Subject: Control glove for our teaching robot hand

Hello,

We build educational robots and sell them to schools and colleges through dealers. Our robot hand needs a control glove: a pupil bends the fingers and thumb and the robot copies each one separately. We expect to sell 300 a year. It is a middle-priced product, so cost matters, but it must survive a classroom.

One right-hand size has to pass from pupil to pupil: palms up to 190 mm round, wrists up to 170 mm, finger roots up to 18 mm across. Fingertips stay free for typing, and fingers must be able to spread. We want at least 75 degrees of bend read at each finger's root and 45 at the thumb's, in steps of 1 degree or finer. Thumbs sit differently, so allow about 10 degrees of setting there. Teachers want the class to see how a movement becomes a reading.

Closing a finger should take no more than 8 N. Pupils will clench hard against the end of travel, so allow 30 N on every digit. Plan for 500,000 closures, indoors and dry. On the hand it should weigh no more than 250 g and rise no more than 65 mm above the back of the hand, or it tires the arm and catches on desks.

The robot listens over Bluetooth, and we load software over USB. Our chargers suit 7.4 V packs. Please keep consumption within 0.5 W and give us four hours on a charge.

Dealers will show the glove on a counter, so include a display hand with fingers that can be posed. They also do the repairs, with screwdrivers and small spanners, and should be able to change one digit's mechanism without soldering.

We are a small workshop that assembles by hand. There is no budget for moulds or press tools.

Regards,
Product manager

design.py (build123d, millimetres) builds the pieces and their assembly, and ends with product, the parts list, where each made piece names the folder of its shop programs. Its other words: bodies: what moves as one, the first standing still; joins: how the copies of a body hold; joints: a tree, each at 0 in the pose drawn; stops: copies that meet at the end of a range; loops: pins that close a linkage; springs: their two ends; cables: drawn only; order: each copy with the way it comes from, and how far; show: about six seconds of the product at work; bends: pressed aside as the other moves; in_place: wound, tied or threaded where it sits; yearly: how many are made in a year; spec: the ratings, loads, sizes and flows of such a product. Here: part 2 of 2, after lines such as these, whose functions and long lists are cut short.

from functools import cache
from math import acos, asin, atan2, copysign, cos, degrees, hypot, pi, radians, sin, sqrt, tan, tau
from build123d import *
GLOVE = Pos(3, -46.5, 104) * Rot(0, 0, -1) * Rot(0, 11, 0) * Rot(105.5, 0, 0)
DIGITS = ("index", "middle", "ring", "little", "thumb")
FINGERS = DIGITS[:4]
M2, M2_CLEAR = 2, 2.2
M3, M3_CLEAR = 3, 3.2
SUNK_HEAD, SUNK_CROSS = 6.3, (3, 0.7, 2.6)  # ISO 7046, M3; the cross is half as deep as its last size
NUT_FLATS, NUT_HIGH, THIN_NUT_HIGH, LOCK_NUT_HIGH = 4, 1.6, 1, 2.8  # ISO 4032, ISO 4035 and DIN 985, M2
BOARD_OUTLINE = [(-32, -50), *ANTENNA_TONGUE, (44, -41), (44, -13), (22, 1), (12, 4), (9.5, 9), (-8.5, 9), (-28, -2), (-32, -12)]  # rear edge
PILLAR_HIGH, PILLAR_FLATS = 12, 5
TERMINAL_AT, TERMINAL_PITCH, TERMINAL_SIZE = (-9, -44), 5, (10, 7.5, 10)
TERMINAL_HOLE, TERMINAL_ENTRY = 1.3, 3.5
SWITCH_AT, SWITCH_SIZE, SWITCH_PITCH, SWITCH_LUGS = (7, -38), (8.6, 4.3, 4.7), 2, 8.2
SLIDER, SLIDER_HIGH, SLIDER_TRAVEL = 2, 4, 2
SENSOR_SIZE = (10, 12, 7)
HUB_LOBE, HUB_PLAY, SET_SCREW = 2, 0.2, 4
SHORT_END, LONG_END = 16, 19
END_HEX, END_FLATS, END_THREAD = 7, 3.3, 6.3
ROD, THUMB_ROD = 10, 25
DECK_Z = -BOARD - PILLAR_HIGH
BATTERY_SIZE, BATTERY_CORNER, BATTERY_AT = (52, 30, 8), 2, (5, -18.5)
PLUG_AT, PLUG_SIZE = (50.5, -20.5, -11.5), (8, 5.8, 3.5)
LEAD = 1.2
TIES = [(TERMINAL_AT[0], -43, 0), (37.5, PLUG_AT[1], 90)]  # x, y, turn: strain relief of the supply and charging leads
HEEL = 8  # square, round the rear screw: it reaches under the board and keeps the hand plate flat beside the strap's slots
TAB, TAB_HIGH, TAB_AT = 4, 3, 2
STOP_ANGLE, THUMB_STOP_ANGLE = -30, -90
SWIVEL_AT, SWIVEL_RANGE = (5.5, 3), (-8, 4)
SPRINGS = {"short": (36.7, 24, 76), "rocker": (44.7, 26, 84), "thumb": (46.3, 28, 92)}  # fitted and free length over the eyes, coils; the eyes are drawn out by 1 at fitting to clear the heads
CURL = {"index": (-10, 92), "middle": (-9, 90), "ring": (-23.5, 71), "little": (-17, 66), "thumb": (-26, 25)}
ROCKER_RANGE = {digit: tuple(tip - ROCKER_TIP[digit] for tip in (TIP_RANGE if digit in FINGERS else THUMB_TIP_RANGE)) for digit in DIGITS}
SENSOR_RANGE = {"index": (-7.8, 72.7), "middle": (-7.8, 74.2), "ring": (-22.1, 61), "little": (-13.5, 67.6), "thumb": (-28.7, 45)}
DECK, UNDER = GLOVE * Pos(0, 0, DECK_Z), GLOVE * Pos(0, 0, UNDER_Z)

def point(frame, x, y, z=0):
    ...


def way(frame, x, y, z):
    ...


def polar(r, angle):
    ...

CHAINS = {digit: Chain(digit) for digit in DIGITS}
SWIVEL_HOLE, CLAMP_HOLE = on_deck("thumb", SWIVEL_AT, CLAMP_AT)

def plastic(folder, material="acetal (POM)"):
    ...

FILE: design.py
def tape(folder):
    return {"folder": folder, "material": "fabric", "finish": "black fabric"}  # back-to-back hook-and-loop tape, wrapped by hand and closed on itself


def foam(folder):
    return {"folder": folder, "material": "foam", "finish": "black foam"}


def coil(folder):
    return {"folder": folder, "material": "stainless spring steel 301", "finish": "stainless steel"}


def blackened(name):
    return {"bought": name, "finish": "blackened steel"}


def steel(name):
    return {"bought": name, "finish": "zinc steel"}


def stainless(name):
    return {"bought": f"{name} stainless A2-70", "finish": "stainless steel"}


def link_end(name, long, grams):
    return {"bought": name, "material": "PA6", "finish": "black plastic", "grams": grams, "threads": [tapped(M2, 0.4, [long, 0, 0], [long - END_THREAD, 0, 0])]}


def link_ball(name, grams):
    return {"bought": name, "material": "steel", "finish": "nickel", "grams": grams}


def stand(grams):
    return {"bought": "display hand with friction knuckles", "material": "PVC", "finish": "white plastic", "grams": grams}


def tapped(d, pitch, start, end):
    return {"male": False, "d": d, "pitch": pitch, "from": start, "to": end}


def threaded(d, pitch, start, end):
    return {**tapped(d, pitch, start, end), "male": True}


def put(*copies, way_in, travel=20):
    return {"put": list(copies), "from": way_in, "travel": travel}


def gesture(seconds, **curled):
    shares = {digit: curled.get(digit, 0) for digit in DIGITS}
    return {"move": {**{digit: abs(share) * CURL[digit][share > 0] for digit, share in shares.items()}, **SWIVEL_SET}, "seconds": seconds}


def numbered(piece, count):
    return [f"{piece}-{n + 1}" for n in range(count)]


def pair(piece, n):
    """The nth two copies of a piece."""
    return numbered(piece, 2 * n)[-2:]


SENSOR = "potentiometer 9 mm upright, 10k linear, 280 degrees, 0.05 W, flatted shaft, long-life track for 1 million cycles"
SWITCH = "slide switch SPDT with detent, 12 V 0.3 A"
PACK = "lithium polymer pack 2S 7.4 V 600 mAh with protection board, thermistor and charging lead"
BALL_LINK, LONG_LINK = "ball link M2, 4.8 mm flanged ball", "long ball link M2, 4.8 mm narrow flanged ball"
LOCK_NUT = {**steel("nylon-insert lock nut DIN 985 M2"), "material": "steel", "grams": 0.16, "threads": [tapped(M2, 0.4, [0, 0, 0], [0, 0, LOCK_NUT_HIGH])]}
ACROSS, FORWARD, OUT = (way(GLOVE, *axis) for axis in ((1, 0, 0), (0, 1, 0), (0, 0, 1)))
HEEL_FIRST = [OUT * TAB_HIGH, FORWARD * HEEL, OUT * 90]  # a bracket slides in under the board's edge, and its tab then drops into the plate
STRAPS = ["Palm strap-1", "Wrist strap-1"]
bodies = {"frame": [], "switch": ["Switch slider-1"], "thumb swivel": ["Swivel plate-1", "Insert-9", "Swivel screw-1", "Pivot sleeve-5", "Pivot screw-5", "Pivot nut-5"]}
joints = [
    {"name": "power", "type": "slide", "on": "frame", "moves": "switch", "at": point(GLOVE, *SWITCH_AT, SWITCH_SIZE[2]), "axis": ACROSS, "range": [0, SLIDER_TRAVEL], "holds_by": ["Switch case-1", "Switch slider-1"]},
    {"name": "thumb swivel", "type": "hinge", "on": "frame", "moves": "thumb swivel", "at": point(DECK, *SWIVEL_HOLE), "axis": OUT, "range": SWIVEL_RANGE, "holds_by": ["Swivel plate-1", "Hand plate-1"]}]
joins = [["Pad-1", "Hand plate-1", "glue"], ["Knuckle pad-1", "Hand plate-1", "glue"], ["Battery-1", "Hand plate-1", "glue"], ["Insulator-1", "Battery-1", "glue"],  # by adhesive tape
         *([strap, held, "tie"] for strap in STRAPS for held in ("Hand plate-1", "Display hand-1")),  # the straps close by their hooks
         ["Insert-10", "Hand plate-1", "press"],
         *([tie, "Hand plate-1", "tie"] for tie in numbered("Cable tie", len(TIES))), ["Terminal block-1", "Board-1", "solder"], ["Switch case-1", "Board-1", "solder"],
         ["Bluetooth module-1", "Board-1", "solder"], ["USB socket-1", "Board-1", "solder"]]
SWIVEL_SET = {"thumb swivel": 0}
stops, loops, springs, bench_groups, mounting = [], [], [], [], {}

for n, (digit, c) in enumerate(CHAINS.items(), 1):
    balls = pair("Link ball", n) + (pair("Link ball", n + 1) if c.thumb else pair("Narrow ball", n))
    ends = pair("Ball end", n) + (pair("Ball end", n + 1) if c.thumb else pair("Long ball end", n))
    arm_screws = pair("Arm screw", n)
    rocker_copy, plate_copy, rod_copy, front_screw, rocker_anchor, plate_anchor = (
        ("Thumb rocker-1", "Thumb plate-1", "Thumb rod-1", "Short front screw-1", *pair("Short anchor screw", 1)) if c.thumb else
        (f"{piece}-{n}" for piece in ("Finger rocker", "Finger plate", "Front rod", "Front screw", "Nose anchor screw", "Long anchor screw")))
    clamp_nuts, plate_clamp, eye_nut = ([f"{piece}-{n}" for piece in pieces if not c.thumb] for pieces in (("Jam nut", "Clamp nut"), ("Plate clamp nut",), ("Eye nut",)))
    coils = [f"{kind.title()} spring-{1 if c.thumb else n}" for kind in c.springs]
    loop_copy, digit_copy = f"{digit.title()} loop-1", f"Display {digit}-1"
    finger, rocker_body, crank, front, rear = (f"{digit} {part}" for part in ("digit", "rocker", "crank", "front link", "rear link"))
    bodies[finger] = [digit_copy, loop_copy, plate_copy, balls[3], f"Plate screw-{n}", f"Plate nut-{n}", plate_anchor, *plate_clamp, *eye_nut]
    bodies[rocker_body] = [rocker_copy, balls[0], balls[2], f"Rear screw-{n}", f"Rear nut-{n}", front_screw, f"Front nut-{n}", rocker_anchor, *clamp_nuts]
    bodies[crank] = [balls[1], *arm_screws, *(f"{piece}-{n}" for piece in ("Potentiometer shaft", "Crank hub", "Set screw", "Crank arm", "Crank screw", "Crank nut"))]
    bodies[rear] = [ends[0], ends[1], f"Rear rod-{n}"]
    bodies[front] = [ends[2], ends[3], rod_copy, *coils]  # the springs swing with the link that they lie along
    fork_copy, inserts, foot_screws = (
        ("Swivel plate-1", ["Insert-9"], ["Swivel screw-1"]) if c.thumb else
        (f"Bracket-{n}", pair("Insert", n), pair("Bracket screw", n)))
    right, plate_right = way(c.pivot, 0, 0, 1), way(c.plate, 0, 0, 1)
    rear_way, front_way = way(c.ends[0], 1, 0, 0), way(c.ends[2], 1, 0, 0)
    after = {"after": SWIVEL_SET} if c.thumb else {}
    joints += [
        {"name": digit, "type": "hinge", "on": "frame", "moves": finger, "at": c.knuckle.position, "axis": c.knuckle.direction, "range": CURL[digit], "holds_by": [digit_copy, "Display hand-1"], **after},
        {"name": rocker_body, "type": "hinge", "on": "thumb swivel" if c.thumb else "frame", "moves": rocker_body, "at": c.pivot.position, "axis": -right, "range": ROCKER_RANGE[digit], **after},
        {"name": f"{digit} sensor", "type": "hinge", "on": "frame", "moves": crank, "at": point(c.sensor, 0, 0, SENSOR_SIZE[2]), "axis": -OUT, "range": SENSOR_RANGE[digit], **after},
        {"name": front, "type": "ball", "on": rocker_body, "moves": front, "at": c.front_ball.position, "axis": right},
        {"name": rear, "type": "ball", "on": rocker_body, "moves": rear, "at": c.rear_ball.position, "axis": rear_way}]
    stops += [{"joint": rocker_body, "at": at, "between": [rocker_copy, fork_copy]} for at in ROCKER_RANGE[digit]]
    loops += [{"between": [front, finger], "type": "ball", "at": c.plate_ball.position, "axis": plate_right},
              {"between": [rear, crank], "type": "ball", "at": c.crank_ball.position, "axis": OUT}]
    joins += [[f"Potentiometer-{n}", "Board-1", "solder"], *([insert, fork_copy, "press"] for insert in inserts), [loop_copy, digit_copy, "tie"]]  # the loop closes by its hooks
    springs += [{"copy": copy, "from": [rocker_body, place.position], "to": [finger, point(place, 0, 0, SPRINGS[kind][0])]} for copy, (kind, place) in zip(coils, c.springs.items())]

    ball_side = right * c.side
    from_stop = way(c.pivot, *polar(-1, THUMB_STOP_ANGLE if c.thumb else STOP_ANGLE), 0)
    bench_groups += [{"group": name, "steps": [put(ends[k], balls[k], way_in=-along), put(rod, way_in=along), put(ends[k + 1], balls[k + 1], way_in=along)]}
                     for name, k, rod, along in ((rear, 0, f"Rear rod-{n}", rear_way), (front, 2, rod_copy, front_way))]
    bench_groups += [
        {"group": crank, "steps": [
            put(f"Crank hub-{n}", way_in=OUT), put(f"Crank arm-{n}", way_in=OUT), put(*arm_screws, way_in=OUT),
            put(f"@{rear}", way_in=-OUT), put(f"Crank screw-{n}", way_in=OUT), put(f"Crank nut-{n}", way_in=-OUT)]},
        {"group": rocker_body, "steps": [put(rocker_copy, way_in=OUT), put(f"Pivot sleeve-{n}", way_in=right)]},
        # The front screw's two nuts are locked on each other on the bench, and then serve it as a shoulder
        *({"group": f"{digit} {name}", "steps": [put(stud, way_in=-along), *(put(copy, way_in=along) for copy in nuts)]}
          for name, stud, nuts, along in (("stud", front_screw, clamp_nuts, right), ("anchor", plate_anchor, eye_nut, plate_right)) if nuts),
        {"group": f"{digit} unit", "steps": [
            put(fork_copy, way_in=OUT), put(*inserts, way_in=-OUT), put(f"@{rocker_body}", way_in=from_stop),
            put(f"Pivot nut-{n}", way_in=-right), put(f"Pivot screw-{n}", way_in=right),
            put(f"@{front}", way_in=ball_side), put(f"@{digit} stud" if clamp_nuts else front_screw, way_in=-right), put(f"Front nut-{n}", way_in=right),
            put(plate_copy, way_in=plate_right), *(put(copy, way_in=-plate_right) for copy in plate_clamp), put(f"Plate screw-{n}", way_in=-plate_right), put(f"Plate nut-{n}", way_in=plate_right),
            put(rocker_anchor, way_in=ball_side), put(f"@{digit} anchor" if eye_nut else plate_anchor, way_in=-plate_right),
            *(put(copy, way_in=-right if not c.thumb else way(c.springs["thumb"], 0, 1, 0), travel=10) for copy in coils[::-1])]}]
    mounting[digit] = [
        put(f"@{digit} unit", way_in=OUT, travel=90) if c.thumb else {"put": [f"@{digit} unit"], "path": HEEL_FIRST}, put(*foot_screws, way_in=-OUT),
        *(put(copy, way_in=OUT) for copy in ("Plain washer-1", "Clamp screw-1") if c.thumb),
        put(f"@{crank}", way_in=OUT, travel=30), put(f"Set screw-{n}", way_in=way(c.crank, -1, 0, 0), travel=6),
        put(f"Rear screw-{n}", way_in=-ball_side, travel=15), put(f"Rear nut-{n}", way_in=ball_side, travel=5)]

# Supply: the 7.4 V pack (protection board and thermistor inside, 2 A) feeds the terminal block by two 26 AWG leads; on the board a 0.5 A fuse,
# the slide switch and a diode lead to 5 V and then 3.3 V, 59 mA at most. The five potentiometers are soldered to the board, across 3.3 V,
# each wiper on a converter input of its own. A TVS array guards the USB socket's data lines and its 5 V.
# The pack is charged through its own plug. There are no motors and no stop circuit.
BATTERY_END, BATTERY_REAR = BATTERY_AT[0] + BATTERY_SIZE[0] / 2, BATTERY_AT[1] - BATTERY_SIZE[1] / 2
LEAD_Z, TIED_Z, LEAD_TURN = DECK_Z + BATTERY_SIZE[2] / 4, DECK_Z + LEAD / 2, BOARD_OUTLINE[0][1] - 6
cables = []
for side, finish in ((1, "red plastic"), (-1, "black plastic")):
    x, y, pole = TIES[0][0] + side * LEAD / 2, TIES[1][1] + side * LEAD / 2, TERMINAL_AT[0] + side * TERMINAL_PITCH / 2
    supply = [((x, BATTERY_REAR, LEAD_Z), -FORWARD), ((x, TIES[0][1], TIED_Z), -FORWARD), ((x, LEAD_TURN + 7, TIED_Z), -FORWARD), (((x + pole) / 2, LEAD_TURN, (TIED_Z + TERMINAL_ENTRY) / 2), OUT),
              ((pole, LEAD_TURN + 7, TERMINAL_ENTRY), FORWARD), ((pole, TERMINAL_AT[1], TERMINAL_ENTRY), FORWARD)]
    charge = [((BATTERY_END, y, TIED_Z + 0.5), ACROSS), ((TIES[1][0], y, TIED_Z), ACROSS), ((PLUG_AT[0] - PLUG_SIZE[0] / 2 + 2, PLUG_AT[1] + side, PLUG_AT[2] - 0.3), ACROSS)]
    cables += [{"d": LEAD, "finish": look, "through": [["frame", point(GLOVE, *at), along] for at, along in run]} for run, look in ((supply, finish), (charge, "black plastic"))]

product = {
    "name": "Five-finger linkage control glove",
    "yearly": 300,
    "pieces": {
        "Hand plate": plastic("hand_plate", "ABS"), "Swivel plate": plastic("swivel_plate", "PA12"), "Bracket": plastic("bracket", "PA12"),
        "Finger rocker": plastic("finger_rocker"), "Thumb rocker": plastic("thumb_rocker"), "Finger plate": plastic("finger_plate"), "Thumb plate": plastic("thumb_plate"),
        "Crank arm": plastic("crank_arm"), "Crank hub": plastic("crank_hub"),
        "Pivot sleeve": {"folder": "pivot_sleeve", "material": "brass C360", "finish": "brass"},
        "Board": {"folder": "board", "material": "FR4", "finish": "black plastic"},  # black solder mask
        "Pad": foam("pad"), "Knuckle pad": foam("knuckle_pad"),
        "Insulator": plastic("insulator", "PET"),
        "Palm strap": tape("palm_strap"), "Wrist strap": tape("wrist_strap"), **{f"{digit.title()} loop": tape(f"{digit}_loop") for digit in DIGITS},
        **{f"{kind.title()} spring": coil(f"{kind}_spring") for kind in SPRINGS},
        "Potentiometer": {"bought": SENSOR, "material": "steel", "finish": "nickel", "grams": 3},
        "Potentiometer shaft": {"bought": SENSOR, "material": "PA6", "finish": "black plastic", "grams": 0.7},
        "Terminal block": {"bought": "screw terminal block, 2 poles, 5 mm pitch, 10 A", "material": "PA6", "finish": "#2a62b0 plastic", "grams": 1.5},
        "Switch case": {"bought": SWITCH, "material": "steel", "finish": "dark grey paint", "grams": 0.6},
        "Switch slider": {"bought": SWITCH, "material": "PA6", "finish": "black plastic", "grams": 0.1},
        "Bluetooth module": {"bought": "Bluetooth module with processor, converter, USB and antenna, 10.5 x 15.5 mm", "material": "FR4", "finish": "black plastic", "grams": 0.6},
        "USB socket": {"bought": "USB-C socket with shell lugs through the board", "material": "steel", "finish": "nickel", "grams": 1},
        "Battery": {"bought": PACK, "finish": "black plastic", "grams": 27},
        "Charging plug": {"bought": PACK, "material": "PA6", "finish": "white plastic", "grams": 0.3},
        "Ball end": link_end(BALL_LINK, SHORT_END, 0.15), "Link ball": link_ball(BALL_LINK, 0.42),
        "Long ball end": link_end(LONG_LINK, LONG_END, 0.17), "Narrow ball": link_ball(LONG_LINK, 0.37),
        "Pillar": {**blackened("steel hexagon spacer M3 x 12, tapped through"), "material": "steel", "grams": 1.4, "threads": [tapped(M3, 0.5, [0, 0, 0], [0, 0, PILLAR_HIGH])]},
        "Cable tie": {"bought": "cable tie 2.5 x 100 nylon", "material": "PA6", "finish": "black plastic", "grams": 0.1},
        **dict.fromkeys(("Pillar screw", "Bracket screw"), {
            "bought": "ISO7046 M3x10 stainless A2", "material": "steel", "finish": "stainless steel", "grams": 0.7, "threads": [threaded(M3, 0.5, [0, 0, -10], [0, 0, (M3 - SUNK_HEAD) / 2])]}),
        "Insert": {"bought": "INSERT M3x4", "finish": "brass"},
        "Board screw": blackened("ISO7045 M3x6"), **dict.fromkeys(("Clamp screw", "Swivel screw"), blackened("ISO7045 M3x8")), "Plain washer": blackened("ISO7089 M3"),         "Set screw": {**blackened("ISO4766 M2x4"), "material": "steel", "grams": 0.1, "threads": [threaded(M2, 0.4, [0, 0, -SET_SCREW], [0, 0, 0])]},
        "Arm screw": steel("ISO7045 M2x10"),
        **{f"{kind} anchor screw": steel(f"ISO7045 M2x{long} with nylon locking patch") for kind, long in (("Nose", 8), ("Short", 10), ("Long", 12))},
        "Rear screw": steel("ISO7045 M2x14"), "Pivot screw": blackened("ISO7045 M2x14"), "Crank screw": steel("ISO7045 M2x16"),
        **dict.fromkeys(("Short front screw", "Plate screw"), stainless("ISO7045 M2x14")), "Front screw": stainless("ISO7045 M2x16"),
        **dict.fromkeys(("Crank nut", "Pivot nut", "Rear nut", "Front nut", "Plate nut"), LOCK_NUT),
        **dict.fromkeys(("Clamp nut", "Jam nut"), steel("ISO4032 M2")), **dict.fromkeys(("Plate clamp nut", "Eye nut"), steel("ISO4035 M2")),
        **dict.fromkeys(("Rear rod", "Front rod"), steel(f"ROD M2x{ROD}")), "Thumb rod": steel(f"ROD M2x{THUMB_ROD}"),
        "Display hand": stand(280), **{f"Display {digit}": stand(10) for digit in DIGITS}},
    "bodies": bodies,
    "joins": joins,
    "joints": joints,
    "stops": [{"joint": "power", "at": at, "between": ["Switch slider-1", "Switch case-1"]} for at in (0, SLIDER_TRAVEL)]
    + [{"joint": "thumb swivel", "at": at, "between": ["Clamp screw-1", "Swivel plate-1"]} for at in SWIVEL_RANGE] + stops,
    "loops": loops,
    "bends": [["Little loop-1", other] for other in ("Ring loop-1", "Display ring-1", "Palm strap-1")],  # the slack of the tape
    "springs": springs,
    "cables": cables,
    "order": [
        {"group": "electronics", "steps": [
            put("Board-1", way_in=OUT), put("Bluetooth module-1", way_in=OUT), put("USB socket-1", way_in=OUT), put("Terminal block-1", way_in=OUT), put("Switch case-1", "Switch slider-1", way_in=OUT),
            *(put(f"Potentiometer-{n}", f"Potentiometer shaft-{n}", way_in=OUT) for n in range(1, 6))]},
        *bench_groups,
        {"group": "glove", "steps": [
            put("Hand plate-1", way_in=OUT), put("Insert-10", way_in=OUT), put(*numbered("Pillar", 4), way_in=OUT), put(*numbered("Pillar screw", 4), way_in=-OUT),
            put("Battery-1", "Charging plug-1", way_in=OUT), put("Insulator-1", way_in=OUT), {"put": numbered("Cable tie", len(TIES)), "in_place": "tied"},
            put("@electronics", way_in=OUT, travel=40), put(*numbered("Board screw", 4), way_in=OUT, travel=40),
            *(step for digit in ("thumb", *FINGERS) for step in mounting[digit]),
            put("Pad-1", "Knuckle pad-1", way_in=-OUT)]},
        put("Display hand-1", *(f"Display {digit}-1" for digit in DIGITS), way_in=[0, 0, 1]),
        put("@glove", way_in=OUT, travel=90),
        *({"put": [strap], "in_place": "threaded"} for strap in STRAPS),
        *({"put": [f"{digit.title()} loop-1"], "in_place": "threaded"} for digit in DIGITS)],
    "show": [
        {"move": {"power": SLIDER_TRAVEL}, "seconds": 0.4},
        *(step for digit in DIGITS for step in (gesture(0.4, **{digit: 1}), gesture(0.4))),
        gesture(0.6, **dict.fromkeys(DIGITS[1:], 1)),
        gesture(0.5, **dict.fromkeys(DIGITS, 1)),
        gesture(0.7),
        gesture(0.3, **dict.fromkeys(DIGITS, -0.5)),
        gesture(0.3)],
    "spec": {"grams": 225 + 330, "volts": 7.4, "watts": 0.5, "run_hours": 4,  # mass: estimates for the glove and for the display hand
             "work": [{"drive": "index", "by": "finger", "out": "index sensor", "travel": 80, "newtons": 8}],
             "loads": [{"joint": "index rocker", "newton_metres": 1.7}]},  # a finger's 30 N at its loop, against the stop
}
